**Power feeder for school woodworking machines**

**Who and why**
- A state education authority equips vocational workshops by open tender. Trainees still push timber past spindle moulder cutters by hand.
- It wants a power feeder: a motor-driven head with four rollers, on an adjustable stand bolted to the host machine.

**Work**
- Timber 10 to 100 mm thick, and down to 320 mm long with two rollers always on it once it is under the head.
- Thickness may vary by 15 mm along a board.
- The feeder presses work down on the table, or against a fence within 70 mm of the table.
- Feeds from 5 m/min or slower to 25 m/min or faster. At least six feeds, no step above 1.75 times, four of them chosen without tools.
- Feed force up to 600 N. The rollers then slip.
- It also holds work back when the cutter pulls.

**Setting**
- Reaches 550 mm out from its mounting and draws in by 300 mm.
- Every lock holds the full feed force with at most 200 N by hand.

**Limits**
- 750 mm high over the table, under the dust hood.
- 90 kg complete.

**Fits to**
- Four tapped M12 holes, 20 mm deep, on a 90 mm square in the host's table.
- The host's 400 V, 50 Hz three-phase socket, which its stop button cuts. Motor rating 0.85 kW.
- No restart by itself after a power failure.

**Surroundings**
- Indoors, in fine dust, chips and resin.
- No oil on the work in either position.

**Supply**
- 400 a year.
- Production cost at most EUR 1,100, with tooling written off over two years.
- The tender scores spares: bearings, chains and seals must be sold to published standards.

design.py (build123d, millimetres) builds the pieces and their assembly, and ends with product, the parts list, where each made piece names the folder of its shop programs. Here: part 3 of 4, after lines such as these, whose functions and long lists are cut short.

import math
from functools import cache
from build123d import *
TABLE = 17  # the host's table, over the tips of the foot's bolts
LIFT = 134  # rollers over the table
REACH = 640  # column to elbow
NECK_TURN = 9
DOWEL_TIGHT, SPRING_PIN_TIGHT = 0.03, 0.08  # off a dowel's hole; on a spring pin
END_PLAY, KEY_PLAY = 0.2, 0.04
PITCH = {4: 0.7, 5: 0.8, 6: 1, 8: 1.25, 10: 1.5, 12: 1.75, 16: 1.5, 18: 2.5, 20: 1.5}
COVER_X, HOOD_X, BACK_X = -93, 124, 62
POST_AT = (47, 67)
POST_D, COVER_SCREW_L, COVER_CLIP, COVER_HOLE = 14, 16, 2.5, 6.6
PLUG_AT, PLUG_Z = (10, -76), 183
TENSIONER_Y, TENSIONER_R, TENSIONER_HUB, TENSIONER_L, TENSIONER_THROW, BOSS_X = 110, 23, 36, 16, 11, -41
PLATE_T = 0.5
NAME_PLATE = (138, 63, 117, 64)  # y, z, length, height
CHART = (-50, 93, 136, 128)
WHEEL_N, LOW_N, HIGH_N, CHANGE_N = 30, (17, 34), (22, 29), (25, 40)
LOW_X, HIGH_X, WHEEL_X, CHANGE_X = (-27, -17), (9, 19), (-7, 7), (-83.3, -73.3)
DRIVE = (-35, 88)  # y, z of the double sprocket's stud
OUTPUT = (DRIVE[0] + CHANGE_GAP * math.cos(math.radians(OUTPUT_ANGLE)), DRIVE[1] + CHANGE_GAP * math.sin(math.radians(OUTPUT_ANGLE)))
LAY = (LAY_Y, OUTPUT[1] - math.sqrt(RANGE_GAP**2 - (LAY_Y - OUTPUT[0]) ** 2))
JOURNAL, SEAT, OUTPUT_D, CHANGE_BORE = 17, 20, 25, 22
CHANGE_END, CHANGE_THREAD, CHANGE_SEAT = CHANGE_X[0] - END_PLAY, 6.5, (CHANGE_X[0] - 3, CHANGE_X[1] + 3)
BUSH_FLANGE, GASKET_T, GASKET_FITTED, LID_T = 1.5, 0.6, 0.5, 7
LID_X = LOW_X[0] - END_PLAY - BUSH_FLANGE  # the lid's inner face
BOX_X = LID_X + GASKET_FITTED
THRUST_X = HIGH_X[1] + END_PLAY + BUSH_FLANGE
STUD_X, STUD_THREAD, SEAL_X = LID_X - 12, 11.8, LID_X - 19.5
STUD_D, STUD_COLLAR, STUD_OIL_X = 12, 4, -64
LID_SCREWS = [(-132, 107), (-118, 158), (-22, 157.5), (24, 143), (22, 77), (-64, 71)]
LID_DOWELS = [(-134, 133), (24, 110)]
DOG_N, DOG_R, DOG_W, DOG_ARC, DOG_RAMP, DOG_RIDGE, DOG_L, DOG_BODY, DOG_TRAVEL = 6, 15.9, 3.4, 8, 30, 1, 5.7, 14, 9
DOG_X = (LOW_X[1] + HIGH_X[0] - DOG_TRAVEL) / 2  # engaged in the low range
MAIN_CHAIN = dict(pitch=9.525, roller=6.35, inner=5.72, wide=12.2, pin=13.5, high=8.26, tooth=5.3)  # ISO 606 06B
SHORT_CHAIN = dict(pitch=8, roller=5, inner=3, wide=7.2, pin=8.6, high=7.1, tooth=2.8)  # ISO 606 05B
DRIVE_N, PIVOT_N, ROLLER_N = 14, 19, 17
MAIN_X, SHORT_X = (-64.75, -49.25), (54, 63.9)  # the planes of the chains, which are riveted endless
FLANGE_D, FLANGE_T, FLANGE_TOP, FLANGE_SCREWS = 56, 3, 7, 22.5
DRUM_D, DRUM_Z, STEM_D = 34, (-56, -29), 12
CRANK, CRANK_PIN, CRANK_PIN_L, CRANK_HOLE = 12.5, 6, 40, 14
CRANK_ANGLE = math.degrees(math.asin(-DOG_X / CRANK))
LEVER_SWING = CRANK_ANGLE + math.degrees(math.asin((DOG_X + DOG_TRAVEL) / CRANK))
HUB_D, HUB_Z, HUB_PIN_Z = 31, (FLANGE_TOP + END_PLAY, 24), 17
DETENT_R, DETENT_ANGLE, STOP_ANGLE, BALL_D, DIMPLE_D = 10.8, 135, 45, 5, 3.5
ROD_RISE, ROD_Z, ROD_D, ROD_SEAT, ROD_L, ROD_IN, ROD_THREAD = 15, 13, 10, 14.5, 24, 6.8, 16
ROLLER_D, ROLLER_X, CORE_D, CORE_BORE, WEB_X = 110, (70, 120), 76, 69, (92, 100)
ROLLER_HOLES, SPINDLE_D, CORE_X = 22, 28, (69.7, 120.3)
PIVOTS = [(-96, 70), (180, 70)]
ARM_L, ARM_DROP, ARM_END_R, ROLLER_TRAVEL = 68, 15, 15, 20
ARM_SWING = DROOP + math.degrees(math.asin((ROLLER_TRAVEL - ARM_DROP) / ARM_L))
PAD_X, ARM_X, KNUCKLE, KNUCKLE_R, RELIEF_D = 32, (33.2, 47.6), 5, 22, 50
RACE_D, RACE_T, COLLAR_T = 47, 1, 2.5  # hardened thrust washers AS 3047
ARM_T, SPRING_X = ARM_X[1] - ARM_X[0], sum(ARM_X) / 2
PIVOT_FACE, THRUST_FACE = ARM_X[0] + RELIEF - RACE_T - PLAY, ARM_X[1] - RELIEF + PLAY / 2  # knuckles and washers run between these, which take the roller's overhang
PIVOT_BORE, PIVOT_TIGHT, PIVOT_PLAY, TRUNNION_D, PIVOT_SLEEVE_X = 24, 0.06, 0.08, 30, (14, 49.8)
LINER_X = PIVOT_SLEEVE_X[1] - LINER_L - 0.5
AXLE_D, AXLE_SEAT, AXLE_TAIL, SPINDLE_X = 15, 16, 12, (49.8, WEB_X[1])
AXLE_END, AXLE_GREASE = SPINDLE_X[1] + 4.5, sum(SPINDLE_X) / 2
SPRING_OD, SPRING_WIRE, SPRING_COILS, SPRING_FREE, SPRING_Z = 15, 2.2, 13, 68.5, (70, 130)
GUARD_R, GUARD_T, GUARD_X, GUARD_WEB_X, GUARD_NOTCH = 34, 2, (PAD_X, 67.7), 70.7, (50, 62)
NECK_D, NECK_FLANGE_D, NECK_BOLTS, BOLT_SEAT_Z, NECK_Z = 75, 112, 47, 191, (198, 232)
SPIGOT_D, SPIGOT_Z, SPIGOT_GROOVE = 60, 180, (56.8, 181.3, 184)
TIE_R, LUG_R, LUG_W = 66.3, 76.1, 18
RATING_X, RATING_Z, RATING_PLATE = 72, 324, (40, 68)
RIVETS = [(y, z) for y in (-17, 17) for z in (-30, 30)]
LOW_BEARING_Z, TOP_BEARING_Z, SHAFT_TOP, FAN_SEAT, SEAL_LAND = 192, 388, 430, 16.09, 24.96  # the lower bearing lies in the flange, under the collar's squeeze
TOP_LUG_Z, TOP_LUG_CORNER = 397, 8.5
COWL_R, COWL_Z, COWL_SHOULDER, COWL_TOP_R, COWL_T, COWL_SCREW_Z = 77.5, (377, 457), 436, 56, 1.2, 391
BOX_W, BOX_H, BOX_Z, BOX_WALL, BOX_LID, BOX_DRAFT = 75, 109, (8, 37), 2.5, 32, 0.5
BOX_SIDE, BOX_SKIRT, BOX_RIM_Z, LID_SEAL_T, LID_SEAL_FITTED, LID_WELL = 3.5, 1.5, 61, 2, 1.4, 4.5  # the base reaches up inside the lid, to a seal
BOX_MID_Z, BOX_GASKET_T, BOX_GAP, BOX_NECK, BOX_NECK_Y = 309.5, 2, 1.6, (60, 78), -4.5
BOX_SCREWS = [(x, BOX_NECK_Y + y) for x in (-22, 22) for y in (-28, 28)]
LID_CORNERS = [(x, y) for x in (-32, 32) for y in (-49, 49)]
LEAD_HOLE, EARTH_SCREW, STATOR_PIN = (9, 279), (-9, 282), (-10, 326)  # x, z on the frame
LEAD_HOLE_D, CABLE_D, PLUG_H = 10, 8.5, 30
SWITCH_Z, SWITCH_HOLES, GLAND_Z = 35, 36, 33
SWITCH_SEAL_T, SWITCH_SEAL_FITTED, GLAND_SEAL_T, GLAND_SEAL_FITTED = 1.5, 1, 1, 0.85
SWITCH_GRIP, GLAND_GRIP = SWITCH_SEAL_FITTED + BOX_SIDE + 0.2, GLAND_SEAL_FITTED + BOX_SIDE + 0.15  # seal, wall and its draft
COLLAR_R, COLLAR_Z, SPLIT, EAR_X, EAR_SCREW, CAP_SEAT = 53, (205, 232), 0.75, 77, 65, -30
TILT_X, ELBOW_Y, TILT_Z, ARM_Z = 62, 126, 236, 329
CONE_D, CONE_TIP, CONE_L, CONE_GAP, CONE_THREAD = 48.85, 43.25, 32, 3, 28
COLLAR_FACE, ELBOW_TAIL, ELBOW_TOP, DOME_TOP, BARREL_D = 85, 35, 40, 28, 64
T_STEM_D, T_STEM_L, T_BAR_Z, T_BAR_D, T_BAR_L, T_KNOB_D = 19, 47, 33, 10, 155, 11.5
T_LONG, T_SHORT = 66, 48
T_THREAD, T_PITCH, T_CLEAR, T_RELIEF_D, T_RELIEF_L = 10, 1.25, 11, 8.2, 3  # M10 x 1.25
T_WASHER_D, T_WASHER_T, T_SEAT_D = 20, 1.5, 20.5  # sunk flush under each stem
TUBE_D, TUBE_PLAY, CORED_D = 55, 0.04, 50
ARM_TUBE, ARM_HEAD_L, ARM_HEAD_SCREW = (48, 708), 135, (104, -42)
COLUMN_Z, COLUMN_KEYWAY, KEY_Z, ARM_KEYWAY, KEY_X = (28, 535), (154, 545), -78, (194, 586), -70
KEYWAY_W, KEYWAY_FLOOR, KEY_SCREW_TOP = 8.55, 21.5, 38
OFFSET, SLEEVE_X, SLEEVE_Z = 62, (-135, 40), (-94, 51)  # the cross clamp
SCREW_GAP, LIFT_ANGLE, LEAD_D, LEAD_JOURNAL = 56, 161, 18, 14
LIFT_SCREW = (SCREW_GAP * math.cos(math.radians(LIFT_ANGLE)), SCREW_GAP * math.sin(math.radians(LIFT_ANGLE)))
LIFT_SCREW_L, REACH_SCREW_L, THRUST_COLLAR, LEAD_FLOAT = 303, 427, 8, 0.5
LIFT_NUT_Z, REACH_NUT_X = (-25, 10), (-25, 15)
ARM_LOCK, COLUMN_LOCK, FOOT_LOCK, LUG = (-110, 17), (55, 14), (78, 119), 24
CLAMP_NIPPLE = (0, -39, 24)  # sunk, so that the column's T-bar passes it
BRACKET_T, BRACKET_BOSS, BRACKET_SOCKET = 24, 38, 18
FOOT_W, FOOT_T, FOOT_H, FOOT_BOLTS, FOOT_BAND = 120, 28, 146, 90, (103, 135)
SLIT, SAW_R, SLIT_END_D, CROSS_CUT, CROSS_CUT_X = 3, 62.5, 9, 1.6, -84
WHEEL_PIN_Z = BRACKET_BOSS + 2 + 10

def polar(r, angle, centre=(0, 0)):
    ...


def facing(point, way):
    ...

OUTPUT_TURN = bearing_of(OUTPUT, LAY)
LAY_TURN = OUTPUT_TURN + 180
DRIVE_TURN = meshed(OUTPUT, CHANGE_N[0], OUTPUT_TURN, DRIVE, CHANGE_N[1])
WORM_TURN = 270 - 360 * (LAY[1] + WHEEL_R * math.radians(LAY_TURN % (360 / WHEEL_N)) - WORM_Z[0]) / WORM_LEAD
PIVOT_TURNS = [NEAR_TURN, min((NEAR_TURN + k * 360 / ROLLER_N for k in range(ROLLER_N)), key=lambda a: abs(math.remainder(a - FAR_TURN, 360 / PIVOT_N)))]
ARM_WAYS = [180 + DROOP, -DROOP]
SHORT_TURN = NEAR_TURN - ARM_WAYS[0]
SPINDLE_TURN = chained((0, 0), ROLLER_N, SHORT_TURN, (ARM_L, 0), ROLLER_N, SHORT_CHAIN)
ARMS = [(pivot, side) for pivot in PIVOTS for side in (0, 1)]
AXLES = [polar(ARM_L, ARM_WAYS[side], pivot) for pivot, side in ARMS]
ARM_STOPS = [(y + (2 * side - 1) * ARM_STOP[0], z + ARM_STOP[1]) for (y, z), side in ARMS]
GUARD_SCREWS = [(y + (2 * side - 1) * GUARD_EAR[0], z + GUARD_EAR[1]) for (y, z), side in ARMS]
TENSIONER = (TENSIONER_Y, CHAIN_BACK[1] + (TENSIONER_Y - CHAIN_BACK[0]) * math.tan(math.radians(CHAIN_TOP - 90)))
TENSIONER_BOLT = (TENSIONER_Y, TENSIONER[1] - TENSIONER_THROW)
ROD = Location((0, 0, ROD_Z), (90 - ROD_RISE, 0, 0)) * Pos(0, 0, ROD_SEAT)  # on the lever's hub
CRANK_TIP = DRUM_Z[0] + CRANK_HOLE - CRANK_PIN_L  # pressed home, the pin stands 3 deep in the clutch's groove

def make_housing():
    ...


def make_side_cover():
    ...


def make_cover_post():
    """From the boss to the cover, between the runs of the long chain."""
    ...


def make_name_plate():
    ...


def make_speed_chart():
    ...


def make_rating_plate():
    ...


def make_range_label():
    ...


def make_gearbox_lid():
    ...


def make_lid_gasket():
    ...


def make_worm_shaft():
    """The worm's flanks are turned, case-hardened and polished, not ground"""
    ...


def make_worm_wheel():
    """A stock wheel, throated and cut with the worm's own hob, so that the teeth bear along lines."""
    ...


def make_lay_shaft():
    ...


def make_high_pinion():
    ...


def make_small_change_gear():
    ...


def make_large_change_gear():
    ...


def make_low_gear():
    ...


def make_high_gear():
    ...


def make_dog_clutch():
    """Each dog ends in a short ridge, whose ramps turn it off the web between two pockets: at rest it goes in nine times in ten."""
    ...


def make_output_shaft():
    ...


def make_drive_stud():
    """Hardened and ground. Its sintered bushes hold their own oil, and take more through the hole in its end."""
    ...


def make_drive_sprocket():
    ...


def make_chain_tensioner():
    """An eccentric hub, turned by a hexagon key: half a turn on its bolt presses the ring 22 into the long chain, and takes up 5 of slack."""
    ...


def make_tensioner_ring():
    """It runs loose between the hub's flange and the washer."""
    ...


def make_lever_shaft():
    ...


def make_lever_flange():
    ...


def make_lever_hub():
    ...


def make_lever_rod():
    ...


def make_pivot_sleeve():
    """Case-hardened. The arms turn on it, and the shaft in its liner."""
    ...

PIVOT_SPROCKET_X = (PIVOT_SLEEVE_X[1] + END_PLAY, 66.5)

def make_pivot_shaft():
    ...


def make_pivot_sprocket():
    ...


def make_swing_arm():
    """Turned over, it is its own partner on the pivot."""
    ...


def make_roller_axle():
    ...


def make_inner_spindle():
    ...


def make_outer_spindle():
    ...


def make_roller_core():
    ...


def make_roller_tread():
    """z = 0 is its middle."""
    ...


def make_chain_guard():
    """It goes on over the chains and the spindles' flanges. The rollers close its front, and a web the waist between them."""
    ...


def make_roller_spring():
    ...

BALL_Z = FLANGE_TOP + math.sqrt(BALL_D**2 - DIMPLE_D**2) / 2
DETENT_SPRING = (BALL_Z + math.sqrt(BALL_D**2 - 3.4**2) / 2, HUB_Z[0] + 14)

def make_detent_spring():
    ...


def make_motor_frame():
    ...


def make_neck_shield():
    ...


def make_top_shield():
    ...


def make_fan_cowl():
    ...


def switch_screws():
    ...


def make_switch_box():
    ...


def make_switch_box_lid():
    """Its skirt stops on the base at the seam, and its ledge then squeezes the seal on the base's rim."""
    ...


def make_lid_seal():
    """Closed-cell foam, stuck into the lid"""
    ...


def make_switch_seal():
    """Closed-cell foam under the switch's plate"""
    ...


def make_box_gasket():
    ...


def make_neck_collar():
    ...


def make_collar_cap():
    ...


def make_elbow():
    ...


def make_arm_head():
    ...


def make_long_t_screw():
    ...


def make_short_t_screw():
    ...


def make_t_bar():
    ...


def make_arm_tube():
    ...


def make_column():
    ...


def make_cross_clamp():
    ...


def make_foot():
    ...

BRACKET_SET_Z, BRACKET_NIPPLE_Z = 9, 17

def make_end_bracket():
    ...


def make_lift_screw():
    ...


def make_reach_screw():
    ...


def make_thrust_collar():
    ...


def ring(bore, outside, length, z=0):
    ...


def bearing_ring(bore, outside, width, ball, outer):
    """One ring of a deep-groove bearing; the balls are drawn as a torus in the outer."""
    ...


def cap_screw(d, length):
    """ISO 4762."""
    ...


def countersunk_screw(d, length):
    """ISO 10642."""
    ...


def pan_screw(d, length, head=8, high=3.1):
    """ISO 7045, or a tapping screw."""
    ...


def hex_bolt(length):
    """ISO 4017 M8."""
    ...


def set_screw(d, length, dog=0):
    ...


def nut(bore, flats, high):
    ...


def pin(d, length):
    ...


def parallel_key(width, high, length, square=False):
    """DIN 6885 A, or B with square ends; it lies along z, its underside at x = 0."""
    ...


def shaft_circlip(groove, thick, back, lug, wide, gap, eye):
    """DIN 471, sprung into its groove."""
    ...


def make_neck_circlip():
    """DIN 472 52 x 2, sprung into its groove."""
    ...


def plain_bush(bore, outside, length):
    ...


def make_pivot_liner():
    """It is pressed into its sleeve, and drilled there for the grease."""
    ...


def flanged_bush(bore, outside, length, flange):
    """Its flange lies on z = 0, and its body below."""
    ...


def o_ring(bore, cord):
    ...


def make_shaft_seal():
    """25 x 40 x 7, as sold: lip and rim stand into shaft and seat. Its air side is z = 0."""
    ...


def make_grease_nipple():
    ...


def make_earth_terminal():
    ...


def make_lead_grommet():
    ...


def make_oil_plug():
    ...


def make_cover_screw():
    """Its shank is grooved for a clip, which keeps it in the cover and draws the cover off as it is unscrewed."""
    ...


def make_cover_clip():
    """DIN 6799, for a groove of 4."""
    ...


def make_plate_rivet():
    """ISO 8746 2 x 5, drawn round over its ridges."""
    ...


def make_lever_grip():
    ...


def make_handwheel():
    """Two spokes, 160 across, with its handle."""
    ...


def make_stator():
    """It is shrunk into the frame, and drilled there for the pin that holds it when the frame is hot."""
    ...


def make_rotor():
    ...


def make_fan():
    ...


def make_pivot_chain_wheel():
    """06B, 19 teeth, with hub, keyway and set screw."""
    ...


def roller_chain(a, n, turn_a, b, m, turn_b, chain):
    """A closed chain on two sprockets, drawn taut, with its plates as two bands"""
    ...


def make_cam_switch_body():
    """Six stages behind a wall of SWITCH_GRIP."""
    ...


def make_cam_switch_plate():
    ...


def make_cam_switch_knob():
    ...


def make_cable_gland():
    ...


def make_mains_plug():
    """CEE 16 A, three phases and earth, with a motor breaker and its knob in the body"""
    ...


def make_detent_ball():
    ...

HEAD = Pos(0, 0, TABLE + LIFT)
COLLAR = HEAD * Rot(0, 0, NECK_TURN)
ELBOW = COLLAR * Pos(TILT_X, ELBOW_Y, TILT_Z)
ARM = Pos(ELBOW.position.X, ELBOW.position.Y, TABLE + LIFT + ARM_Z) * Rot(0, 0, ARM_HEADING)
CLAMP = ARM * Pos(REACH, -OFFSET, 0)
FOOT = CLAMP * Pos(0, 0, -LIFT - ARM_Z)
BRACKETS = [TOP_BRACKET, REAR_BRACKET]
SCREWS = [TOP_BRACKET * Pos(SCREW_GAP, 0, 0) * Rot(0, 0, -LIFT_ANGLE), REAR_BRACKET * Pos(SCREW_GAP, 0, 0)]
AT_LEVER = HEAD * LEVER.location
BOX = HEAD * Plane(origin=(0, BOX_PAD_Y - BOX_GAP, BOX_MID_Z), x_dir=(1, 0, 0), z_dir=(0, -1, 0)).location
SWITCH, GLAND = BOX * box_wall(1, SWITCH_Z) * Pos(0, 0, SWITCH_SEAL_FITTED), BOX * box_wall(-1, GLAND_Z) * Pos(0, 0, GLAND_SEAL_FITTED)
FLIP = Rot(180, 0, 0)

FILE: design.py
T_SCREWS = [  # elbow, tilt, arm, column, foot: the bar lies along each one's x
    ARM * Pos(0, 0, DOME_TOP) * Rot(0, 0, 63),
    ELBOW * Pos(0, ELBOW_TAIL, 0) * Rot(-90, 0, 0) * Rot(0, 0, 236),
    CLAMP * Pos(*ARM_LOCK, LUG) * Rot(0, 0, 180),
    CLAMP * Pos(COLUMN_LOCK[0], -LUG, COLUMN_LOCK[1]) * Rot(90, 0, 0) * Rot(0, 0, -70),
    FOOT * Pos(-LUG, *FOOT_LOCK) * Rot(0, -90, 0),
]
T_SLID = [60, 13, 42, 0, -35]  # how far each bar is pushed through
T_BARS = [place * Pos(slid, 0, T_BAR_Z) * Rot(0, 90, 0) for place, slid in zip(T_SCREWS, T_SLID)]
MAINS_PLUG = FOOT * Pos(190, 0, PLUG_H - TABLE) * Rot(0, 90, 0)


def on_shaft(centre, x=0, turn=0):
    """A place on the axis across the head through centre (y, z); its z is the head's x."""
    return HEAD * Plane(origin=(x, *centre), x_dir=(0, 1, 0), z_dir=(1, 0, 0)).location * Rot(0, 0, turn)


def spot(place, *point):
    return [round(v, 3) for v in (place * Pos(*point)).position]


def way(place, *direction):
    return [round(a - b, 5) for a, b in zip((place * Pos(*direction)).position, place.position)]


ON_ARMS = [on_shaft(pivot, 0, ARM_WAYS[side]) for pivot, side in ARMS]
ON_ROLLERS = [on_shaft(axle, 0, ARM_WAYS[side] + SPINDLE_TURN) for axle, (_, side) in zip(AXLES, ARMS)]
ON_PIVOTS = [on_shaft(pivot, 0, turn) for pivot, turn in zip(PIVOTS, PIVOT_TURNS)]
ON_LAY, ON_OUTPUT, ON_DRIVE = on_shaft(LAY, 0, LAY_TURN), on_shaft(OUTPUT, 0, OUTPUT_TURN), on_shaft(DRIVE, 0, DRIVE_TURN)
CHAIN_WHEELS = [ON_PIVOTS[0] * Pos(0, 0, MAIN_X[0]), ON_PIVOTS[1] * Pos(0, 0, MAIN_X[1]) * FLIP]


def on_pad(point, out=0):
    """A place on the frame's pad at (x, z); its z points out of the motor."""
    return BOX * Pos(point[0], point[1] - BOX_MID_Z, out - BOX_GAP)


def up_to(first, last=None):
    return range(1, first + 1) if last is None else range(first, last + 1)


def copies(piece, numbers):
    return [f"{piece}-{k}" for k in numbers]


def thread(d, start, end, male=False, pitch=None):
    return {"male": male, "d": d, "pitch": pitch or PITCH[d], "from": list(start), "to": list(end)}


def t_thread(start, end, male=False):
    return thread(T_THREAD, start, end, male, T_PITCH)


def made(name, material, finish, **more):
    return {name: {"folder": name.lower().replace(" ", "_").replace("-", "_"), "material": material, "finish": finish, **more}}


def bought(name, what, material=None, finish=None, grams=None, **more):
    return {name: {key: value for key, value in dict(bought=what, material=material, finish=finish, grams=grams, **more).items() if value}}


def put(names, side=None, travel=0, **more):
    return {"put": [names] if isinstance(names, str) else names, **({"from": side, "travel": travel} if side else {}), **more}


def hinge(name, on, moves, place, axis=(0, 0, 1), **more):
    return {"name": name, "type": "hinge", "on": on, "moves": moves, "at": spot(place, 0, 0, 0), "axis": way(place, *axis), **more}


def lead(d, colour, *points):
    return {"d": d, "finish": colour, "through": [[body, spot(place, *point), way(place, *direction)] for body, place, point, direction in points]}


if __name__ == "__main__":
    nipple, seal, t_handle_bar, bracket, handwheel = make_grease_nipple(), make_shaft_seal(), make_t_bar(), make_end_bracket(), make_handwheel()
    long_t, short_t, t_washer, thrust_collar, wheel_washer, wheel_pin = make_long_t_screw(), make_short_t_screw(), ring(T_THREAD + 0.2, T_WASHER_D, T_WASHER_T), make_thrust_collar(), ring(14.2, 28, 2), pin(5 + SPRING_PIN_TIGHT, 36)
    swing_arm, axle, guard, core, tread, spring = make_swing_arm(), make_roller_axle(), make_chain_guard(), make_roller_core(), make_roller_tread(), make_roller_spring()
    inner_spindle, outer_spindle, pivot_sleeve, pivot_liner, pivot_shaft, pivot_sprocket = make_inner_spindle(), make_outer_spindle(), make_pivot_sleeve(), make_pivot_liner(), make_pivot_shaft(), make_pivot_sprocket()
    chain_wheel, short_chain = make_pivot_chain_wheel(), roller_chain((0, 0), ROLLER_N, SHORT_TURN, (ARM_L, 0), ROLLER_N, SPINDLE_TURN, SHORT_CHAIN)
    main_chains = [roller_chain(DRIVE, DRIVE_N, DRIVE_TURN, pivot, PIVOT_N, turn, MAIN_CHAIN) for pivot, turn in zip(PIVOTS, PIVOT_TURNS)]
    gear_bush, spindle_bush, stud_bush, shaft_bush = flanged_bush(JOURNAL, SEAT, 10, 25), plain_bush(AXLE_D, JOURNAL, 20), plain_bush(STUD_D, 14, 15), plain_bush(SEAT, PIVOT_BORE, 20)
    key_22, key_10, key_14, axle_clip, pivot_clip, axle_washer = parallel_key(6, 6, 22), parallel_key(6, 4, 10, True), parallel_key(5, 5, 14), shaft_circlip(14.3, 1, 2.2, 3.6, 3.4, 3.3, 1.7), shaft_circlip(16.2, 1, 2.3, 3.8, 3.4, 3.3, 1.7), ring(AXLE_D + 0.1, 21, 1)
    change_washer, lock_washer, change_nut, race, dowel, key_screw, m12x45 = ring(8.4, 30, 1.5), ring(8.4, 16, 0.5), nut(8, 13, 4), ring(TRUNNION_D, RACE_D, RACE_T), pin(6, 14), set_screw(12, 16, 6), cap_screw(12, 45)
    m4x6, m4x10, m4x16, m5x10, lid_screw, rivet = pan_screw(4, 6), pan_screw(4, 10), pan_screw(4, 16), pan_screw(5, 10, 9.5, 3.7), pan_screw(3.5, 16, 6.6, 2.9), make_plate_rivet()
    sunk_m4, m5x150, m6x6, m6x16, m8x10, m8x45, m8x16, set_m6, set_m8 = countersunk_screw(4, 12), cap_screw(5, 150), cap_screw(6, 6), cap_screw(6, 16), cap_screw(8, 10), cap_screw(8, 45), hex_bolt(16), set_screw(6, 8), set_screw(8, 8)
    assembly = Compound(children=[
        FOOT * make_foot(),  # Foot-1
        *[FOOT * Pos(0, 0, FOOT_T) * place * m12x45 for place in GridLocations(FOOT_BOLTS, FOOT_BOLTS, 2, 2)],  # Foot bolt
        FOOT * Rot(0, 0, 180) * make_column(),  # Column-1
        CLAMP * make_cross_clamp(),  # Cross clamp-1
        CLAMP * Pos(-KEY_SCREW_TOP, 0, KEY_Z) * Rot(0, -90, 0) * key_screw,  # Key screw-1
        CLAMP * Pos(KEY_X, OFFSET, -KEY_SCREW_TOP) * FLIP * key_screw,  # Key screw-2
        CLAMP * Pos(CLAMP_NIPPLE) * Rot(90, 0, 0) * nipple,  # Grease nipple-1
        ARM * Rot(0, 90, 0) * make_arm_tube(),  # Arm tube-1
        *[place * bracket for place in BRACKETS],  # End bracket
        *[place * Rot(0, 0, turn) * Pos(0, TUBE_D / 2 - TUBE_PLAY / 2 + 8, BRACKET_SET_Z) * Rot(-90, 0, 0) * set_m8 for place in BRACKETS for turn in (0, 90)],  # Bracket set screw
        *[place * Pos(SCREW_GAP + 18.8, 0, BRACKET_NIPPLE_Z) * Rot(0, 90, 0) * nipple for place in BRACKETS],  # Grease nipple
        SCREWS[0] * make_lift_screw(),  # Lift screw-1
        SCREWS[1] * make_reach_screw(),  # Reach screw-1
        *[place * Pos(0, 0, -THRUST_COLLAR - LEAD_FLOAT) * thrust_collar for place in SCREWS],  # Thrust collar
        *[place * Pos(0, 0, BRACKET_BOSS) * wheel_washer for place in SCREWS],  # Thrust washer
        *[place * Pos(0, 0, BRACKET_BOSS + 2) * handwheel for place in SCREWS],  # Handwheel
        *[place * Pos(-18, 0, WHEEL_PIN_Z) * Rot(0, 90, 0) * wheel_pin for place in SCREWS],  # Handwheel pin
        ARM * make_arm_head(),  # Arm head-1
        ARM * Pos(*ARM_HEAD_SCREW, 34) * cap_screw(12, 60),  # Arm head screw-1
        ELBOW * make_elbow(),  # Elbow-1
        COLLAR * make_neck_collar(),  # Neck collar-1
        COLLAR * make_collar_cap(),  # Collar cap-1
        *[COLLAR * facing((x, CAP_SEAT, sum(COLLAR_Z) / 2), (0, -1, 0)) * m8x45 for x in (-EAR_SCREW, EAR_SCREW)],  # Collar screw
        *[place * long_t for place in T_SCREWS[:2]],  # Long T-screw

        *[place * short_t for place in T_SCREWS[2:]],  # Short T-screw
        *[place * Pos(0, 0, -T_WASHER_T) * t_washer for place in T_SCREWS],  # T-screw washer
        *[place * t_handle_bar for place in T_BARS],  # T-bar
        HEAD * make_housing(),  # Housing-1
        HEAD * Pos(COVER_X, 0, 0) * make_side_cover(),  # Side cover-1
        on_shaft(POST_AT, BOSS_X) * FLIP * make_cover_post(),  # Cover post-1
        on_shaft(POST_AT, COVER_X) * FLIP * make_cover_screw(),  # Cover screw-1
        on_shaft(POST_AT, COVER_X + COVER_CLIP + 0.02) * make_cover_clip(),  # Cover clip-1
        on_shaft(NAME_PLATE[:2], COVER_X) * FLIP * make_name_plate(),  # Name plate-1
        on_shaft(CHART[:2], COVER_X) * FLIP * make_speed_chart(),  # Speed chart-1
        AT_LEVER * make_range_label(),  # Range label-1
        HEAD * Pos(*PLUG_AT, PLUG_Z) * ring(16.2, 20, 1.5),  # Plug sealing ring-1
        HEAD * Pos(*PLUG_AT, PLUG_Z + 1.5) * make_oil_plug(),  # Oil plug-1
        on_shaft((0, 0)) * make_gearbox_lid(),  # Gearbox lid-1
        on_shaft((0, 0), (LID_X + BOX_X - GASKET_T) / 2) * make_lid_gasket(),  # Lid gasket-1
        *[on_shaft(p, LID_X - LID_T) * FLIP * m6x16 for p in LID_SCREWS],  # Gearbox screw
        *[on_shaft(p, BOX_X - 7) * dowel for p in LID_DOWELS],  # Lid dowel
        *[on_shaft(p, THRUST_X) * FLIP * gear_bush for p in (LAY, OUTPUT)],  # Gear shaft bush
        on_shaft(LAY, LID_X) * gear_bush,  # Gear shaft bush-3
        on_shaft(OUTPUT, LID_X) * flanged_bush(OUTPUT_D, 28, 12, 35),  # Output bush-1
        on_shaft(OUTPUT, SEAL_X + 0.5) * seal,  # Shaft seal-1
        ON_LAY * make_lay_shaft(),  # Lay shaft-1
        ON_LAY * Pos(6.5, 0, -4) * key_22,  # Long key-1
        ON_LAY * make_worm_wheel(),  # Worm wheel-1
        ON_LAY * Pos(0, 0, HIGH_X[0]) * make_high_pinion(),  # High pinion-1
        ON_OUTPUT * make_output_shaft(),  # Output shaft-1
        ON_OUTPUT * Pos(6.5, 0, -14) * parallel_key(6, 6, 20),  # Feather key-1
        ON_OUTPUT * Pos(0, 0, DOG_X) * make_dog_clutch(),  # Dog clutch-1
        ON_OUTPUT * Location((0, 0, LOW_X[0]), (0, 0, 180 / LOW_N[1])) * make_low_gear(),  # Low gear-1
        ON_OUTPUT * Location((0, 0, HIGH_X[0] + 0.1), (0, 0, 180 / HIGH_N[1])) * make_high_gear(),  # High gear-1
        ON_OUTPUT * Pos(0, 0, CHANGE_X[0]) * make_small_change_gear(),  # Small change gear-1
        ON_DRIVE * Pos(0, 0, CHANGE_X[0]) * make_large_change_gear(),  # Large change gear-1
        *[place * Pos(8.5, 0, CHANGE_X[0]) * key_10 for place in (ON_OUTPUT, ON_DRIVE)],  # Change gear key
        *[on_shaft(p, CHANGE_END) * FLIP * change_washer for p in (OUTPUT, DRIVE)],  # Change gear washer
        *[on_shaft(p, CHANGE_END - 1.5) * FLIP * lock_washer for p in (OUTPUT, DRIVE)],  # Change gear lock washer
        *[on_shaft(p, CHANGE_END - 2) * FLIP * change_nut for p in (OUTPUT, DRIVE)],  # Change gear nut
        on_shaft(DRIVE) * make_drive_stud(),  # Drive stud-1
        ON_DRIVE * make_drive_sprocket(),  # Drive sprocket-1
        *[ON_DRIVE * Pos(0, 0, z) * stud_bush for z in (CHANGE_X[0] + 0.5, STUD_X - STUD_COLLAR - END_PLAY - 15.5)],  # Stud bush
        on_shaft((0, 0), MAIN_X[0]) * main_chains[0],  # Near chain-1
        on_shaft((0, 0), MAIN_X[1]) * main_chains[1],  # Far chain-1
        on_shaft(TENSIONER, BOSS_X - TENSIONER_L) * make_chain_tensioner(),  # Chain tensioner-1
        on_shaft(TENSIONER, BOSS_X - TENSIONER_L + END_PLAY) * make_tensioner_ring(),  # Tensioner ring-1
        on_shaft(TENSIONER_BOLT, BOSS_X - TENSIONER_L - 2) * ring(8.4, 24, 2),  # Tensioner washer-1
        on_shaft(TENSIONER_BOLT, BOSS_X - TENSIONER_L - 2) * FLIP * hex_bolt(30),  # Tensioner bolt-1
        AT_LEVER * make_lever_shaft(),  # Lever shaft-1
        AT_LEVER * Pos(*polar(CRANK, 90 + CRANK_ANGLE), CRANK_TIP) * pin(CRANK_PIN, CRANK_PIN_L),  # Shift pin-1
        AT_LEVER * Pos(0, 0, DRUM_Z[1] - 5.65) * o_ring(29.5, 2.5),  # Lever O-ring-1
        AT_LEVER * make_lever_flange(),  # Lever flange-1
        *[AT_LEVER * Pos(x, 0, FLANGE_T - 0.02) * sunk_m4 for x in (-FLANGE_SCREWS, FLANGE_SCREWS)],  # Flange screw
        AT_LEVER * make_lever_hub(),  # Lever hub-1
        AT_LEVER * Pos(-15, 0, HUB_PIN_Z) * Rot(0, 90, 0) * pin(4 + SPRING_PIN_TIGHT, 30),  # Hub pin-1
        AT_LEVER * Pos(*polar(DETENT_R, STOP_ANGLE), FLANGE_TOP - 3) * pin(4, 10),  # Lever stop pin-1
        AT_LEVER * Pos(*polar(DETENT_R, DETENT_ANGLE), BALL_Z) * make_detent_ball(),  # Detent ball-1
        AT_LEVER * Pos(*polar(DETENT_R, DETENT_ANGLE), DETENT_SPRING[0]) * make_detent_spring(),  # Detent spring-1
        AT_LEVER * ROD * make_lever_rod(),  # Lever rod-1
        AT_LEVER * ROD * Pos(0, 0, ROD_L) * make_lever_grip(),  # Lever grip-1
        *[on_shaft(p) * pivot_sleeve for p in PIVOTS],  # Pivot sleeve
        *[on_shaft(p, LINER_X) * pivot_liner for p in PIVOTS],  # Pivot liner
        *[on_shaft(p, x) * race for p in PIVOTS for x in (PIVOT_FACE, SPRING_X - RACE_T / 2)],  # Knuckle washer
        *[on_shaft(p, BOX_X) * shaft_bush for p in PIVOTS],  # Pivot shaft bush
        *[place * pivot_shaft for place in ON_PIVOTS],  # Pivot shaft
        *[place * Pos(6.5, 0, -68) * key_22 for place in ON_PIVOTS],  # Long key
        *[place * chain_wheel for place in CHAIN_WHEELS],  # Chain wheel
        *[place * Pos(20.5, 0, 12.5) * Rot(0, 90, 0) * set_m6 for place in CHAIN_WHEELS],  # Chain wheel set screw
        *[place * Pos(5.5, 0, PIVOT_SPROCKET_X[0] + 0.5) * key_14 for place in ON_PIVOTS],  # Sprocket key
        *[place * pivot_sprocket for place in ON_PIVOTS],  # Pivot sprocket
        *[place * Pos(0, 0, PIVOT_SPROCKET_X[1] + 0.1) * pivot_clip for place in ON_PIVOTS],  # Pivot circlip
        *[place * Pos(0, 0, 69.5) * nipple for place in ON_PIVOTS],  # Grease nipple
        *[on_shaft(pivot, ARM_X[1 - side]) * Rot(0, 180 * (1 - side), 0) * swing_arm for pivot, side in ARMS],  # Swing arm
        *[on_shaft(p, 0, 90) * axle for p in AXLES],  # Roller axle
        *[on_shaft(p, AXLE_END) * nipple for p in AXLES],  # Grease nipple
        *[HEAD * Pos(SPRING_X, y, SPRING_Z[0]) * m6x6 for y, _ in AXLES],  # Spring peg
        *[HEAD * Pos(SPRING_X, y, SPRING_Z[0]) * spring for y, _ in AXLES],  # Roller spring
        *[on_shaft(p, PAD_X) * m8x10 for p in ARM_STOPS],  # Stop screw
        *[place * inner_spindle for place in ON_ROLLERS[::2]],  # Inner spindle
        *[place * outer_spindle for place in ON_ROLLERS[1::2]],  # Outer spindle
        *[place * Pos(0, 0, z) * spindle_bush for place in ON_ROLLERS for z in (SPINDLE_X[0] + 1, SPINDLE_X[1] - 21)],  # Spindle bush
        *[on_shaft(p, SPINDLE_X[1] + END_PLAY) * axle_washer for p in AXLES],  # Axle washer
        *[on_shaft(p, SPINDLE_X[1] + END_PLAY + 1.05) * axle_clip for p in AXLES],  # Axle circlip
        *[place * Pos(0, 0, SHORT_X[side]) * short_chain for place, (_, side) in zip(ON_ARMS, ARMS)],  # Roller chain
        *[on_shaft(p) * guard for p in PIVOTS],  # Chain guard
        *[on_shaft(p, PAD_X + GUARD_T + 0.5) * m5x10 for p in GUARD_SCREWS],  # Guard screw
        *[place * core for place in ON_ROLLERS],  # Roller core
        *[place * Pos(0, 0, sum(ROLLER_X) / 2) * tread for place in ON_ROLLERS],  # Roller tread
        *[place * Pos(x, 0, WEB_X[1]) * m8x16 for place in ON_ROLLERS for x in (-ROLLER_HOLES, ROLLER_HOLES)],  # Roller bolt
        HEAD * make_neck_shield(),  # Neck shield-1
        HEAD * Pos(0, 0, sum(SPIGOT_GROOVE[1:]) / 2) * o_ring(56, 2),  # Neck O-ring-1
        *[HEAD * Rot(0, 0, 45 + 90 * k) * Pos(NECK_BOLTS, 0, BOLT_SEAT_Z) * Rot(0, 0, 30) * m8x16 for k in range(4)],  # Motor bolt
        HEAD * Pos(0, 0, SPIGOT_Z + 7.5) * FLIP * seal,  # Shaft seal-2
        HEAD * Rot(0, 0, WORM_TURN) * make_worm_shaft(),  # Worm shaft-1
        HEAD * Pos(0, 0, LOW_BEARING_Z) * bearing_ring(25, 52, 15, 7.9, False),  # Neck bearing inner ring-1
        HEAD * Pos(0, 0, LOW_BEARING_Z) * bearing_ring(25, 52, 15, 7.9, True),  # Neck bearing outer ring-1
        HEAD * Pos(0, 0, LOW_BEARING_Z - 1.2) * shaft_circlip(23.9, 1.2, 3, 4.4, 4, 4.2, 2),  # Worm shaft circlip-1
        HEAD * Pos(0, 0, LOW_BEARING_Z + 15.05) * make_neck_circlip(),  # Neck circlip-1
        HEAD * make_rotor(),  # Motor rotor-1
        HEAD * make_stator(),  # Motor stator-1
        HEAD * make_motor_frame(),  # Motor frame-1
        on_pad(STATOR_PIN, -18) * pin(4 + SPRING_PIN_TIGHT, 18),  # Stator pin-1
        on_pad(LEAD_HOLE) * make_lead_grommet(),  # Lead grommet-1
        on_shaft((0, RATING_Z), RATING_X) * make_rating_plate(),  # Rating plate-1
        *[on_shaft((y, RATING_Z + z), RATING_X + PLATE_T) * rivet for y, z in RIVETS],  # Plate rivet
        HEAD * Pos(0, 0, TOP_BEARING_Z) * bearing_ring(17, 40, 12, 6.7, False),  # Top bearing inner ring-1
        HEAD * Pos(0, 0, TOP_BEARING_Z) * bearing_ring(17, 40, 12, 6.7, True),  # Top bearing outer ring-1
        HEAD * Pos(0, 0, TOP_BEARING_Z + 12) * ring(33, 39.2, 2),  # Wave washer-1
        HEAD * make_top_shield(),  # Top shield-1
        *[HEAD * Pos(*polar(TIE_R, 90 * k), TOP_LUG_Z) * m5x150 for k in range(4)],  # Tie bolt
        HEAD * make_fan(),  # Fan-1
        HEAD * make_fan_cowl(),  # Fan cowl-1
        *[HEAD * facing((*polar(COWL_R, 90 * k), COWL_SCREW_Z), (*polar(1, 90 * k), 0)) * m4x6 for k in range(4)],  # Cowl screw
        BOX * Pos(0, 0, -(BOX_GAP + BOX_GASKET_T) / 2) * make_box_gasket(),  # Box gasket-1
        BOX * make_switch_box(),  # Switch box-1
        *[BOX * Pos(*p, BOX_WALL) * m4x10 for p in BOX_SCREWS],  # Box screw
        on_pad(EARTH_SCREW) * Rot(0, 0, 90) * make_earth_terminal(),  # Earth terminal-1
        on_pad(EARTH_SCREW, 1.6) * ring(4.1, 7.6, 0.9),  # Earth lock washer-1
        on_pad(EARTH_SCREW, 2.5) * pan_screw(4, 8),  # Earth screw-1
        SWITCH * make_cam_switch_body(),  # Cam switch body-1
        SWITCH * Pos(0, 0, -(SWITCH_SEAL_FITTED + SWITCH_SEAL_T) / 2) * make_switch_seal(),  # Switch seal-1
        SWITCH * make_cam_switch_plate(),  # Cam switch plate-1
        SWITCH * make_cam_switch_knob(),  # Cam switch knob-1
        *[BOX * place * Pos(0, 0, SWITCH_SEAL_FITTED + 3) * m4x16 for place in switch_screws()],  # Switch screw
        GLAND * Pos(0, 0, -(GLAND_SEAL_FITTED + GLAND_SEAL_T) / 2) * ring(20, 24, GLAND_SEAL_T),  # Gland seal-1
        GLAND * make_cable_gland(),  # Cable gland-1
        GLAND * Pos(0, 0, -GLAND_GRIP - 5) * nut(20, 26, 5),  # Gland locknut-1
        BOX * make_switch_box_lid(),  # Switch box lid-1
        BOX * Pos(0, 0, BOX_RIM_Z + LID_SEAL_FITTED - LID_SEAL_T) * make_lid_seal(),  # Lid seal-1
        *[BOX * Pos(*p, BOX_Z[1] + BOX_LID - LID_WELL) * lid_screw for p in LID_CORNERS],  # Box lid screw
        MAINS_PLUG * make_mains_plug(),  # Mains plug-1
    ])

    WHITE, IRON, CAST, ZINC, TURNED, GEAR = "#e2e3e6 paint", "cast iron", "aluminium A356", "zinc steel", "free-cutting steel 11SMnPb30", "case-hardening steel 16MnCr5"
    BLACK, C45, ALLOY, MOTOR = "blackened steel", "steel C45", "alloy steel 42CrMo4", "stator and rotor set, pole-changing 400 V three-phase motor 0.7/0.85 kW 1500/3000 rpm"
    CAM_SWITCH = "rotary cam switch 16 A 400 V, reversing two-speed, 8 positions, plate 48 x 48"
    MIDDLE, IN_CONE = sum(COLLAR_Z) / 2, (CONE_GAP + CONE_L, CONE_GAP + CONE_L - CONE_THREAD)
    pieces = {
        **made("Foot", IRON, WHITE, threads=[t_thread((SLIT / 2, *FOOT_LOCK), (LUG + 2, *FOOT_LOCK))]),
        **made("Column", "structural steel S355", "steel"),
        **made("Arm tube", "structural steel S355", "steel"),
        **made("Cross clamp", IRON, WHITE, threads=[t_thread((*ARM_LOCK, -SLIT / 2), (*ARM_LOCK, -LUG)), t_thread((COLUMN_LOCK[0], SLIT / 2, COLUMN_LOCK[1]), (COLUMN_LOCK[0], LUG, COLUMN_LOCK[1])),
                                                    thread(18, *[(*LIFT_SCREW, z) for z in LIFT_NUT_Z]), thread(18, *[(x, OFFSET, -SCREW_GAP) for x in REACH_NUT_X])]),
        **made("End bracket", IRON, WHITE),
        **made("Lift screw", TURNED, ZINC, threads=[thread(18, (0, 0, -THRUST_COLLAR - LIFT_SCREW_L), (0, 0, -34), True)]),
        **made("Reach screw", TURNED, ZINC, threads=[thread(18, (0, 0, -THRUST_COLLAR - REACH_SCREW_L), (0, 0, -20), True)]),
        **made("Thrust collar", TURNED, BLACK),
        **made("Arm head", IRON, WHITE),
        **made("Elbow", IRON, WHITE, threads=[t_thread(*[(0, 0, ELBOW_TOP + z) for z in IN_CONE])]),
        **made("Neck collar", IRON, WHITE, threads=[t_thread(*[(TILT_X, COLLAR_FACE + y, TILT_Z) for y in IN_CONE])]),
        **made("Collar cap", IRON, WHITE),
        **made("Long T-screw", ALLOY, ZINC, threads=[t_thread((0, 0, -T_LONG), (0, 0, -T_RELIEF_L), True)]),
        **made("Short T-screw", ALLOY, ZINC, threads=[t_thread((0, 0, -T_SHORT), (0, 0, -T_RELIEF_L), True)]),
        **made("T-bar", ALLOY, ZINC, set=True),
        **made("Housing", CAST, WHITE, threads=[thread(8, (BOSS_X, *POST_AT), (BOSS_X + 18, *POST_AT))]),
        **made("Side cover", "steel DC01", "#0a6a8a paint"),
        **made("Cover post", TURNED, ZINC, threads=[thread(8, (0, 0, -14), (0, 0, -2.5), True)]),
        **made("Name plate", "aluminium 1050-H14", "#303034 paint"),
        **made("Speed chart", "aluminium 1050-H14", "#303034 paint"),
        **made("Range label", "aluminium 1050-H14", "#303034 paint"),
        **made("Rating plate", "aluminium 1050-H14", "#303034 paint"),
        **made("Gearbox lid", CAST, "aluminium", threads=[thread(10, (*DRIVE, STUD_X), (*DRIVE, LID_X))]),
        **made("Lid gasket", "rubber NBR", "black rubber"),
        **made("Lay shaft", ALLOY, "steel"),
        **made("High pinion", GEAR, "steel"),
        **made("Output shaft", ALLOY, "steel"),
        **made("Dog clutch", GEAR, "steel"),
        **made("Low gear", GEAR, "steel"),
        **made("High gear", GEAR, "steel"),
        **made("Small change gear", C45, BLACK),
        **made("Large change gear", C45, BLACK),
        **made("Drive stud", ALLOY, "steel", threads=[thread(10, (0, 0, STUD_X + 2.3), (0, 0, STUD_X + STUD_THREAD), True)]),
        **made("Drive sprocket", C45, "steel"),
        **made("Chain tensioner", TURNED, BLACK),
        **made("Tensioner ring", "acetal (POM)", "white plastic"),
        **made("Lever shaft", TURNED, "steel"),
        **made("Lever flange", TURNED, "chrome"),
        **made("Lever hub", TURNED, "chrome"),
        **made("Lever rod", TURNED, "chrome"),
        **made("Detent spring", "spring steel", "steel"),
        **made("Pivot sleeve", GEAR, "steel"),
        **made("Pivot shaft", C45, "steel"),
        **made("Pivot sprocket", C45, BLACK),
        **made("Swing arm", "structural steel S355", BLACK),
        **made("Roller axle", C45, "steel"),
        **made("Roller spring", "spring steel", BLACK),
        **made("Inner spindle", C45, BLACK),
        **made("Outer spindle", C45, BLACK),
        **made("Chain guard", "PA6", "black plastic"),
        **made("Roller core", IRON, "#b9b59c paint"),
        **made("Roller tread", "rubber NR", "#8e2226 rubber"),
        **made("Neck shield", CAST, "aluminium"),
        **made("Top shield", CAST, "aluminium"),
        **made("Worm shaft", GEAR, "steel"),
        **made("Motor frame", "aluminium 6063-T6", "aluminium"),
        **made("Fan cowl", "steel DC01", "black paint"),
        **made("Switch box", "ABS V0", "#d9dadd plastic"),
        **made("Switch box lid", "ABS V0", "#d9dadd plastic"),
        **made("Box gasket", "rubber EPDM", "#5c6b7c rubber"),
        **made("Lid seal", "foam", "black rubber"),
        **made("Switch seal", "foam", "black rubber"),
        # Medium thread lock goes on every screw and stud that stays put in the metal of head and stand, and seals the drive stud in the lid;
        # none goes on the screws of the switch box, whose ABS it would crack, nor on those that are undone to set the machine.
        **bought("Foot bolt", "ISO4762 M12x45", finish=BLACK, hosted=True),
        **bought("Arm head screw", "ISO4762 M12x60", finish=BLACK),
        **bought("Collar screw", "ISO4762 M8x45", finish=BLACK),
        **bought("Key screw", "dog point set screw DIN 915 M12x16, thread lock", "steel", BLACK, 11, threads=[thread(12, (0, 0, 0), (0, 0, -10), True)]),
        **bought("Bracket set screw", "ISO4026 M8x8", finish=BLACK),
        **bought("Chain wheel set screw", "ISO4026 M6x8", finish=BLACK),
        **bought("Gearbox screw", "ISO4762 M6x16"),
        **bought("Spring peg", "ISO4762 M6x6"),
        **bought("Flange screw", "ISO10642 M4x12", finish=ZINC),
        **bought("Tie bolt", "through bolt M5 x 150, socket head", "steel", "brass", 25, threads=[thread(5, (0, 0, -150), (0, 0, -125), True)]),
        **bought("Tensioner bolt", "ISO4017 M8x30"),
        **bought("Roller bolt", "ISO4017 M8x16", finish=ZINC),
        **bought("Motor bolt", "ISO4017 M8x16", finish=ZINC),
        **bought("Guard screw", "ISO7045 M5x10"),
        **bought("Stop screw", "ISO4762 M8x10"),
        **bought("Box screw", "ISO7045 M4x10"),
        **bought("Switch screw", "ISO7045 M4x16", finish=BLACK),
        **bought("Cowl screw", "ISO7045 M4x6", finish=ZINC),
        **bought("Earth screw", "ISO7045 M4x8"),
        **bought("Earth lock washer", "spring lock washer M4, DIN 127 B, 4.1 x 7.6 x 0.9", "spring steel", ZINC, 0.2),
        **bought("Box lid screw", "TAPPING 3.5x16"),
        **bought("Change gear nut", "ISO4035 M8"),
        **bought("Change gear lock washer", "DIN137 M8"),
        **bought("Lid dowel", "ISO2338 6x14"),
        **bought("Lever stop pin", "hardened dowel pin ISO 8734 4 x 10", "steel", "steel", 1),
        **bought("Detent ball", "BALL 5"),
        **bought("Shift pin", "hardened dowel pin ISO 8734 6 x 40", "steel", "steel", 9),
        **bought("Hub pin", "spring pin ISO 8752 4 x 30", "spring steel", "steel", 2),
        **bought("Stator pin", "spring pin ISO 8752 4 x 18", "spring steel", "steel", 1),
        **bought("Handwheel pin", "spring pin ISO 8752 5 x 36", "spring steel", BLACK, 4),
        **bought("Change gear washer", "penny washer M8, 30 x 1.5", "steel", ZINC, 8),
        **bought("Tensioner washer", "large washer ISO 7093 M8", "steel", ZINC, 6),
        **bought("Axle washer", "shim ring DIN 988 15 x 21 x 1", "steel", "steel", 1.3),
        **bought("Knuckle washer", "hardened thrust washer AS 3047, 30 x 47 x 1", "spring steel", "steel", 8),
        **bought("Cover clip", "DIN6799 4"),
        **bought("Plate rivet", "grooved pin 2 x 5, round head, steel, ISO 8746", "steel", ZINC, 0.2),
        **bought("Thrust washer", "thrust washer 14 x 28 x 2, bronze", "bronze", "bronze", 8),
        **bought("T-screw washer", "plain thrust washer ISO 6525 10 x 20 x 1.5, steel-backed, PTFE-faced", "steel", "grey steel", 2.5),
        **bought("Wave washer", "wave washer for a 6203 bearing, 33 x 39, free height 3", "spring steel", "steel", 2),
        **bought("Long key", "parallel key DIN6885 A 6 x 6 x 22", "steel", "steel", 6),
        **bought("Feather key", "parallel key DIN6885 A 6 x 6 x 20", "steel", "steel", 5),
        **bought("Change gear key", "low square-ended parallel key DIN6885-3 B 6 x 4 x 10", "steel", "steel", 2),
        **bought("Sprocket key", "parallel key DIN6885 A 5 x 5 x 14", "steel", "steel", 3),
        **bought("Axle circlip", "shaft circlip DIN 471 15 x 1, groove 14.3 x 1.1", "spring steel", BLACK, 0.72, flexible=True),
        **bought("Pivot circlip", "shaft circlip DIN 471 17 x 1, groove 16.2 x 1.1", "spring steel", BLACK, 0.85, flexible=True),
        **bought("Worm shaft circlip", "shaft circlip DIN 471 25 x 1.2, groove 23.9 x 1.3", "spring steel", BLACK, 1.9, flexible=True),
        **bought("Neck circlip", "bore circlip DIN 472 52 x 2, groove 55 x 2.15", "spring steel", BLACK, 8.8, flexible=True),
        **bought("Gear shaft bush", "flanged bronze bush 17 x 20 x 10", "bronze", "bronze", 10),
        **bought("Output bush", "flanged bronze bush 25 x 28 x 12", "bronze", "bronze", 18),
        **bought("Pivot shaft bush", "sintered bronze bush 20 x 24 x 20", "bronze", "bronze", 19),
        **bought("Spindle bush", "wrapped bronze bush ISO 3547 15 x 17 x 20", "bronze", "bronze", 8),
        **bought("Pivot liner", "wrapped bronze bush ISO 3547 17 x 19 x 20", "bronze", "bronze", 10),
        **bought("Stud bush", "sintered bronze bush 12 x 14 x 15, oil-impregnated", "bronze", "bronze", 4),
        **bought("Neck bearing inner ring", "BEARING 6205"),
        **bought("Neck bearing outer ring", "BEARING 6205"),
        **bought("Top bearing inner ring", "BEARING 6203"),
        **bought("Top bearing outer ring", "BEARING 6203"),
        **bought("Shaft seal", "rotary shaft seal 25 x 40 x 7, type A, nbr", "rubber", "black rubber", 12),
        **bought("Lever O-ring", "ORING 29.5x2.5", "rubber NBR", "black rubber"),
        **bought("Neck O-ring", "ORING 56x2", "rubber NBR", "black rubber"),
        **bought("Plug sealing ring", "flat sealing ring DIN 7603 16 x 20 x 1.5, copper, for M16", "copper", "copper", 1.5),
        **bought("Lead grommet", "rubber sleeve grommet for a 10 mm hole, bore 7, 14 long", "rubber", "black rubber", 1),
        **bought("Grease nipple", "grease nipple M6, DIN 71412 A, straight", ZINC, ZINC, 3, threads=[thread(6, (0, 0, -5.5), (0, 0, 0), True)]),
        **bought("Oil plug", "screw plug DIN908 M16x1.5, steel", ZINC, ZINC, 22, threads=[thread(16, (0, 0, -12), (0, 0, 0), True)]),
        **bought("Cover screw", "socket head cap screw M6 x 16, turned with a groove for its clip", "steel", ZINC, 6, threads=[thread(6, (0, 0, -COVER_SCREW_L), (0, 0, -COVER_CLIP - 0.75), True)]),
        **bought("Lever grip", "taper handle 19 x 42, M8", "bakelite", "black plastic", 14, threads=[thread(8, (0, 0, 0), (0, 0, 17))]),
        **bought("Handwheel", "two-spoke handwheel 160 with handle and steel hub bush, bore 14", "PA6-GF30", "black plastic", 380),
        **bought("Worm wheel", "throated worm wheel, CuSn12Ni, module 2, 30 teeth, for a single right-hand worm at 40 centres, bore 20, keyway 6", "bronze", "bronze", 325),
        **bought("Chain wheel", "sprocket 06B-1, 19 teeth, bore 20, keyway 6", "steel", "steel", 230, threads=[thread(6, (20, 0, 12.5), (12.8, 0, 12.5))]),
        **bought("Near chain", "roller chain 06B-1, simplex, 30 pitches, riveted endless", "steel", "grey steel", 117),
        **bought("Far chain", "roller chain 06B-1, simplex, 62 pitches, riveted endless", "steel", "grey steel", 242),
        **bought("Roller chain", "roller chain 05B-1, simplex, 34 pitches, riveted endless", "steel", "grey steel", 50),
        **bought("Motor stator", MOTOR, "electrical steel", "copper", 4700),
        **bought("Motor rotor", MOTOR, "electrical steel", "grey steel", 1850),
        **bought("Fan", "cooling impeller for frame 80, 136 across, bore 16", "PP", "black plastic", 55),
        **bought("Cam switch body", CAM_SWITCH, "PA6", "black plastic", 190, threads=[thread(4, spot(p, 0, 0, -SWITCH_GRIP), spot(p, 0, 0, -SWITCH_GRIP - 12)) for p in GridLocations(SWITCH_HOLES, SWITCH_HOLES, 2, 2)]),
        **bought("Cam switch plate", CAM_SWITCH, "ABS", "black plastic", 14),
        **bought("Cam switch knob", CAM_SWITCH, "PA6", "black plastic", 9),
        **bought("Cable gland", "cable gland M20 x 1.5, cable 7 to 13 mm, nylon, IP68", "PA6", "#7d8394 plastic", 13, threads=[thread(20, (0, 0, 0), (0, 0, -9), True)]),
        **bought("Gland locknut", "locknut M20 x 1.5, nylon", "PA6", "#7d8394 plastic", 2, threads=[thread(20, (0, 0, 0), (0, 0, 5))]),
        **bought("Gland seal", "flat sealing ring for a cable gland M20, 20 x 24 x 1", "rubber NBR", "black rubber", 0.2),
        **bought("Earth terminal", "crimp ring terminal M4, 1.5 mm2", "copper", "tin", 1.2),
        **bought("Mains plug", "motor protection plug CEE 16 A 400 V, 3P+E, with thermal overload 1.6 to 2.5 A and no-volt release", "PA6", "#d9dadd plastic", 520),
    }

    SPINDLES = ["Inner spindle-1", "Outer spindle-1", "Inner spindle-2", "Outer spindle-2"]
    NUT_SETS = [[f"Change gear {name}-{k}" for name in ("washer", "lock washer", "nut")] for k in (1, 2)]
    screw_set = lambda k: [f"{name}-{k}" for name in ("Thrust collar", "Thrust washer", "Handwheel", "Handwheel pin")]
    bodies = {
        "foot": ["Foot-1", *copies("Foot bolt", up_to(4)), "Short T-screw-3", "T-screw washer-5", "T-bar-5", "Mains plug-1"],
        "column": ["Column-1", "End bracket-1", *copies("Bracket set screw", (1, 2)), "Grease nipple-2"],
        "lift screw": ["Lift screw-1", *screw_set(1)],
        "cross clamp": ["Cross clamp-1", *copies("Key screw", (1, 2)), "Grease nipple-1", *copies("Short T-screw", (1, 2)), *copies("T-screw washer", (3, 4)), *copies("T-bar", (3, 4))],
        "arm": ["Arm tube-1", "End bracket-2", *copies("Bracket set screw", (3, 4)), "Grease nipple-3", "Arm head-1", "Arm head screw-1"],
        "reach screw": ["Reach screw-1", *screw_set(2)],
        "elbow": ["Elbow-1", "Long T-screw-1", "T-screw washer-1", "T-bar-1"],
        "collar": ["Neck collar-1", "Collar cap-1", *copies("Collar screw", (1, 2)), "Long T-screw-2", "T-screw washer-2"],
        "tilt bar": ["T-bar-2"],

        "head": [*(f"{name}-1" for name in ("Housing", "Side cover", "Cover post", "Cover screw", "Cover clip", "Name plate", "Speed chart", "Range label", "Oil plug", "Plug sealing ring", "Gearbox lid", "Lid gasket", "Output bush", "Drive stud", "Near chain", "Far chain",
                                            "Chain tensioner", "Tensioner ring", "Tensioner washer", "Tensioner bolt", "Lever flange", "Neck shield", "Neck O-ring", "Neck bearing outer ring", "Neck circlip", "Motor stator", "Motor frame", "Rating plate", "Top bearing outer ring", "Wave washer",
                                            "Stator pin", "Lead grommet", "Top shield", "Fan cowl", "Box gasket", "Switch box", "Earth terminal", "Earth lock washer", "Earth screw", "Cam switch body", "Cam switch plate", "Switch seal", "Cable gland", "Gland seal", "Gland locknut", "Switch box lid", "Lid seal")),
                 *(copy for name, count in (("Gearbox screw", 6), ("Lid dowel", 2), ("Gear shaft bush", 3), ("Shaft seal", 2), ("Flange screw", 2), ("Pivot sleeve", 2), ("Pivot liner", 2), ("Pivot shaft bush", 2), ("Roller spring", 4), ("Motor bolt", 4),
                                            ("Knuckle washer", 4), ("Stop screw", 4), ("Chain guard", 2), ("Guard screw", 4), ("Plate rivet", 4), ("Tie bolt", 4), ("Cowl screw", 4), ("Box screw", 4), ("Switch screw", 4), ("Box lid screw", 4)) for copy in copies(name, up_to(count))), *NUT_SETS[1]],
        "switch knob": ["Cam switch knob-1"],
        "rotor": ["Worm shaft-1", "Motor rotor-1", "Neck bearing inner ring-1", "Top bearing inner ring-1", "Worm shaft circlip-1", "Fan-1"],
        "lay shaft": ["Lay shaft-1", "Long key-1", "Worm wheel-1", "High pinion-1"],
        "low gear": ["Low gear-1"],
        "high gear": ["High gear-1"],
        "output shaft": ["Output shaft-1", "Feather key-1", "Small change gear-1", "Change gear key-1", *NUT_SETS[0]],
        "dog": ["Dog clutch-1"],
        "drive sprocket": ["Drive sprocket-1", *copies("Stud bush", (1, 2)), "Large change gear-1", "Change gear key-2"],
        "lever": [f"{name}-1" for name in ("Lever shaft", "Shift pin", "Lever O-ring", "Lever hub", "Hub pin", "Lever stop pin", "Detent spring", "Lever rod", "Lever grip")],
        "detent ball": ["Detent ball-1"],
        **{f"pivot shaft {k}": [*(f"{name}-{k}" for name in ("Pivot shaft", "Chain wheel", "Chain wheel set screw", "Sprocket key", "Pivot sprocket", "Pivot circlip")), f"Long key-{k + 1}", f"Grease nipple-{k + 3}"] for k in (1, 2)},
        **{f"swing arm {k}": [*(f"{name}-{k}" for name in ("Swing arm", "Roller axle", "Spring peg", "Axle washer", "Axle circlip", "Roller chain")), f"Grease nipple-{k + 5}"] for k in up_to(4)},
        **{f"roller {k}": [SPINDLES[k - 1], f"Roller core-{k}", f"Roller tread-{k}", *copies("Spindle bush", (2 * k - 1, 2 * k)), *copies("Roller bolt", (2 * k - 1, 2 * k))] for k in up_to(4)},
    }

    joins = [
        *([plate_, host, "glue"] for plate_, host in (("Name plate-1", "Side cover-1"), ("Speed chart-1", "Side cover-1"), ("Range label-1", "Housing-1"), ("Rating plate-1", "Motor frame-1"), ("Lid seal-1", "Switch box lid-1"))),
        *([copy, "Housing-1", "press"] for name in ("Gear shaft bush", "Lid dowel", "Pivot sleeve", "Pivot shaft bush") for copy in copies(name, (1, 2))),
        *([copy, "Gearbox lid-1", "press"] for copy in ("Gear shaft bush-3", "Output bush-1", "Shaft seal-1")),
        *([copy, "Drive sprocket-1", "press"] for copy in copies("Stud bush", (1, 2))),
        *([f"{name}-1", "Worm shaft-1", "press"] for name in ("Motor rotor", "Neck bearing inner ring", "Top bearing inner ring", "Fan")),
        ["Shaft seal-2", "Neck shield-1", "press"], ["Neck circlip-1", "Neck shield-1", "snap"], *([copy, "Motor frame-1", "press"] for copy in ("Motor stator-1", "Stator pin-1", "Lead grommet-1", *copies("Plate rivet", up_to(4)))),
        ["Shift pin-1", "Lever shaft-1", "press"], ["Hub pin-1", "Lever hub-1", "press"], ["Lever stop pin-1", "Lever hub-1", "press"], ["Lever rod-1", "Lever hub-1", "press"],
        ["Handwheel pin-1", "Lift screw-1", "press"], ["Handwheel pin-2", "Reach screw-1", "press"], ["Arm head-1", "Arm tube-1", "clamp"],
        *([f"Roller axle-{k}", f"Swing arm-{k}", "press"] for k in up_to(4)),
        *([f"Roller tread-{k}", f"Roller core-{k}", "overmould"] for k in up_to(4)),
        *([f"Spindle bush-{k}", SPINDLES[(k - 1) // 2], "press"] for k in up_to(8)),
        *([f"Pivot liner-{k}", f"Pivot sleeve-{k}", "press"] for k in (1, 2)),
    ]

    LIFT_RANGE = [FOOT_H - SLEEVE_Z[0] - LIFT - ARM_Z, COLUMN_Z[1] - BRACKET_SOCKET - SLEEVE_Z[1] - LIFT - ARM_Z]
    REACH_RANGE = [ARM_HEAD_L - SLEEVE_X[0] - REACH, ARM_TUBE[1] - BRACKET_SOCKET - SLEEVE_X[1] - REACH]
    ELBOW_RANGE, TILT_RANGE, NECK_RANGE, BAR_RANGE = [-150, 84], [-105, 100], [NECK_TURN - 180, 110], [-51.2, 49]  # each until parts meet
    TILT_ROOM, BAR_DOWN = -53, -45  # the elbow's turn and the bar's place that leave the most room to tilt
    FENCE = {"tilt": -90, "neck": NECK_RANGE[0]}  # against the fence: the motor under the tilt axis, and the rollers lowest, from 5 over the table
    TURNS = 360 / PITCH[LEAD_D]  # a handwheel's degrees to the millimetre
    joints = [
        hinge("swing", "foot", "column", FOOT * Pos(0, 0, FOOT_LOCK[1]), holds_by=["Foot-1", "Column-1"]),
        hinge("lift wheel", "column", "lift screw", SCREWS[0], range=[-360 * v / PITCH[18] for v in LIFT_RANGE[::-1]], axis=(0, 0, 1)),
        {**hinge("lift", "column", "cross clamp", CLAMP, range=LIFT_RANGE, holds_by=["Cross clamp-1", "Column-1"]), "type": "slide"},
        {**hinge("reach", "cross clamp", "arm", CLAMP * Pos(0, OFFSET, 0), (-1, 0, 0), range=REACH_RANGE, holds_by=["Cross clamp-1", "Arm tube-1"]), "type": "slide"},
        hinge("reach wheel", "arm", "reach screw", SCREWS[1], range=[-360 * v / PITCH[18] for v in REACH_RANGE[::-1]]),
        hinge("elbow", "arm", "elbow", ELBOW * Pos(0, 0, ELBOW_TOP + 20), range=ELBOW_RANGE, after={"tilt bar": BAR_DOWN}, holds_by=["Elbow-1", "Arm head-1"]),
        hinge("tilt", "elbow", "collar", ELBOW * Pos(0, -20, 0), (0, 1, 0), range=TILT_RANGE, after={"tilt bar": BAR_DOWN, "elbow": TILT_ROOM}, holds_by=["Neck collar-1", "Elbow-1"]),
        hinge("neck", "collar", "head", HEAD * Pos(0, 0, MIDDLE), range=NECK_RANGE, after={"tilt": -50}, holds_by=["Collar cap-1", "Neck shield-1"]),
        hinge("switch", "head", "switch knob", SWITCH),
        hinge("range lever", "head", "lever", AT_LEVER, (0, 0, -1), range=[0, LEVER_SWING], holds_by=["Detent ball-1", "Lever flange-1"]),
        {**hinge("detent", "lever", "detent ball", AT_LEVER * Pos(*polar(DETENT_R, DETENT_ANGLE), BALL_Z), range=[0, 1]), "type": "slide"},
        hinge("motor", "head", "rotor", HEAD * Pos(0, 0, LOW_BEARING_Z)),
        hinge("lay shaft", "head", "lay shaft", ON_LAY),
        hinge("output shaft", "head", "output shaft", ON_OUTPUT),
        hinge("low gear", "head", "low gear", ON_OUTPUT * Pos(0, 0, sum(LOW_X) / 2)),
        hinge("high gear", "head", "high gear", ON_OUTPUT * Pos(0, 0, sum(HIGH_X) / 2)),
        {**hinge("dog", "output shaft", "dog", ON_OUTPUT * Pos(0, 0, DOG_X), range=[0, DOG_TRAVEL]), "type": "slide"},
        hinge("feed", "head", "drive sprocket", ON_DRIVE * Pos(0, 0, MAIN_X[0])),
        *(hinge(f"pivot shaft {k}", "head", f"pivot shaft {k}", ON_PIVOTS[k - 1]) for k in (1, 2)),
        *(hinge(f"suspension {k}", "head", f"swing arm {k}", ON_ARMS[k - 1] * Pos(0, 0, SPRING_X), (0, 0, -1 if k % 2 else 1), range=[0, ARM_SWING]) for k in up_to(4)),
        *(hinge(f"roller {k}", f"swing arm {k}", f"roller {k}", ON_ROLLERS[k - 1] * Pos(0, 0, WEB_X[0])) for k in up_to(4)),
        {**hinge("tilt bar", "collar", "tilt bar", T_BARS[1], range=BAR_RANGE, holds_by="posed"), "type": "slide"},  # it falls until it lies on the hood, and then passes under the arm head
    ]
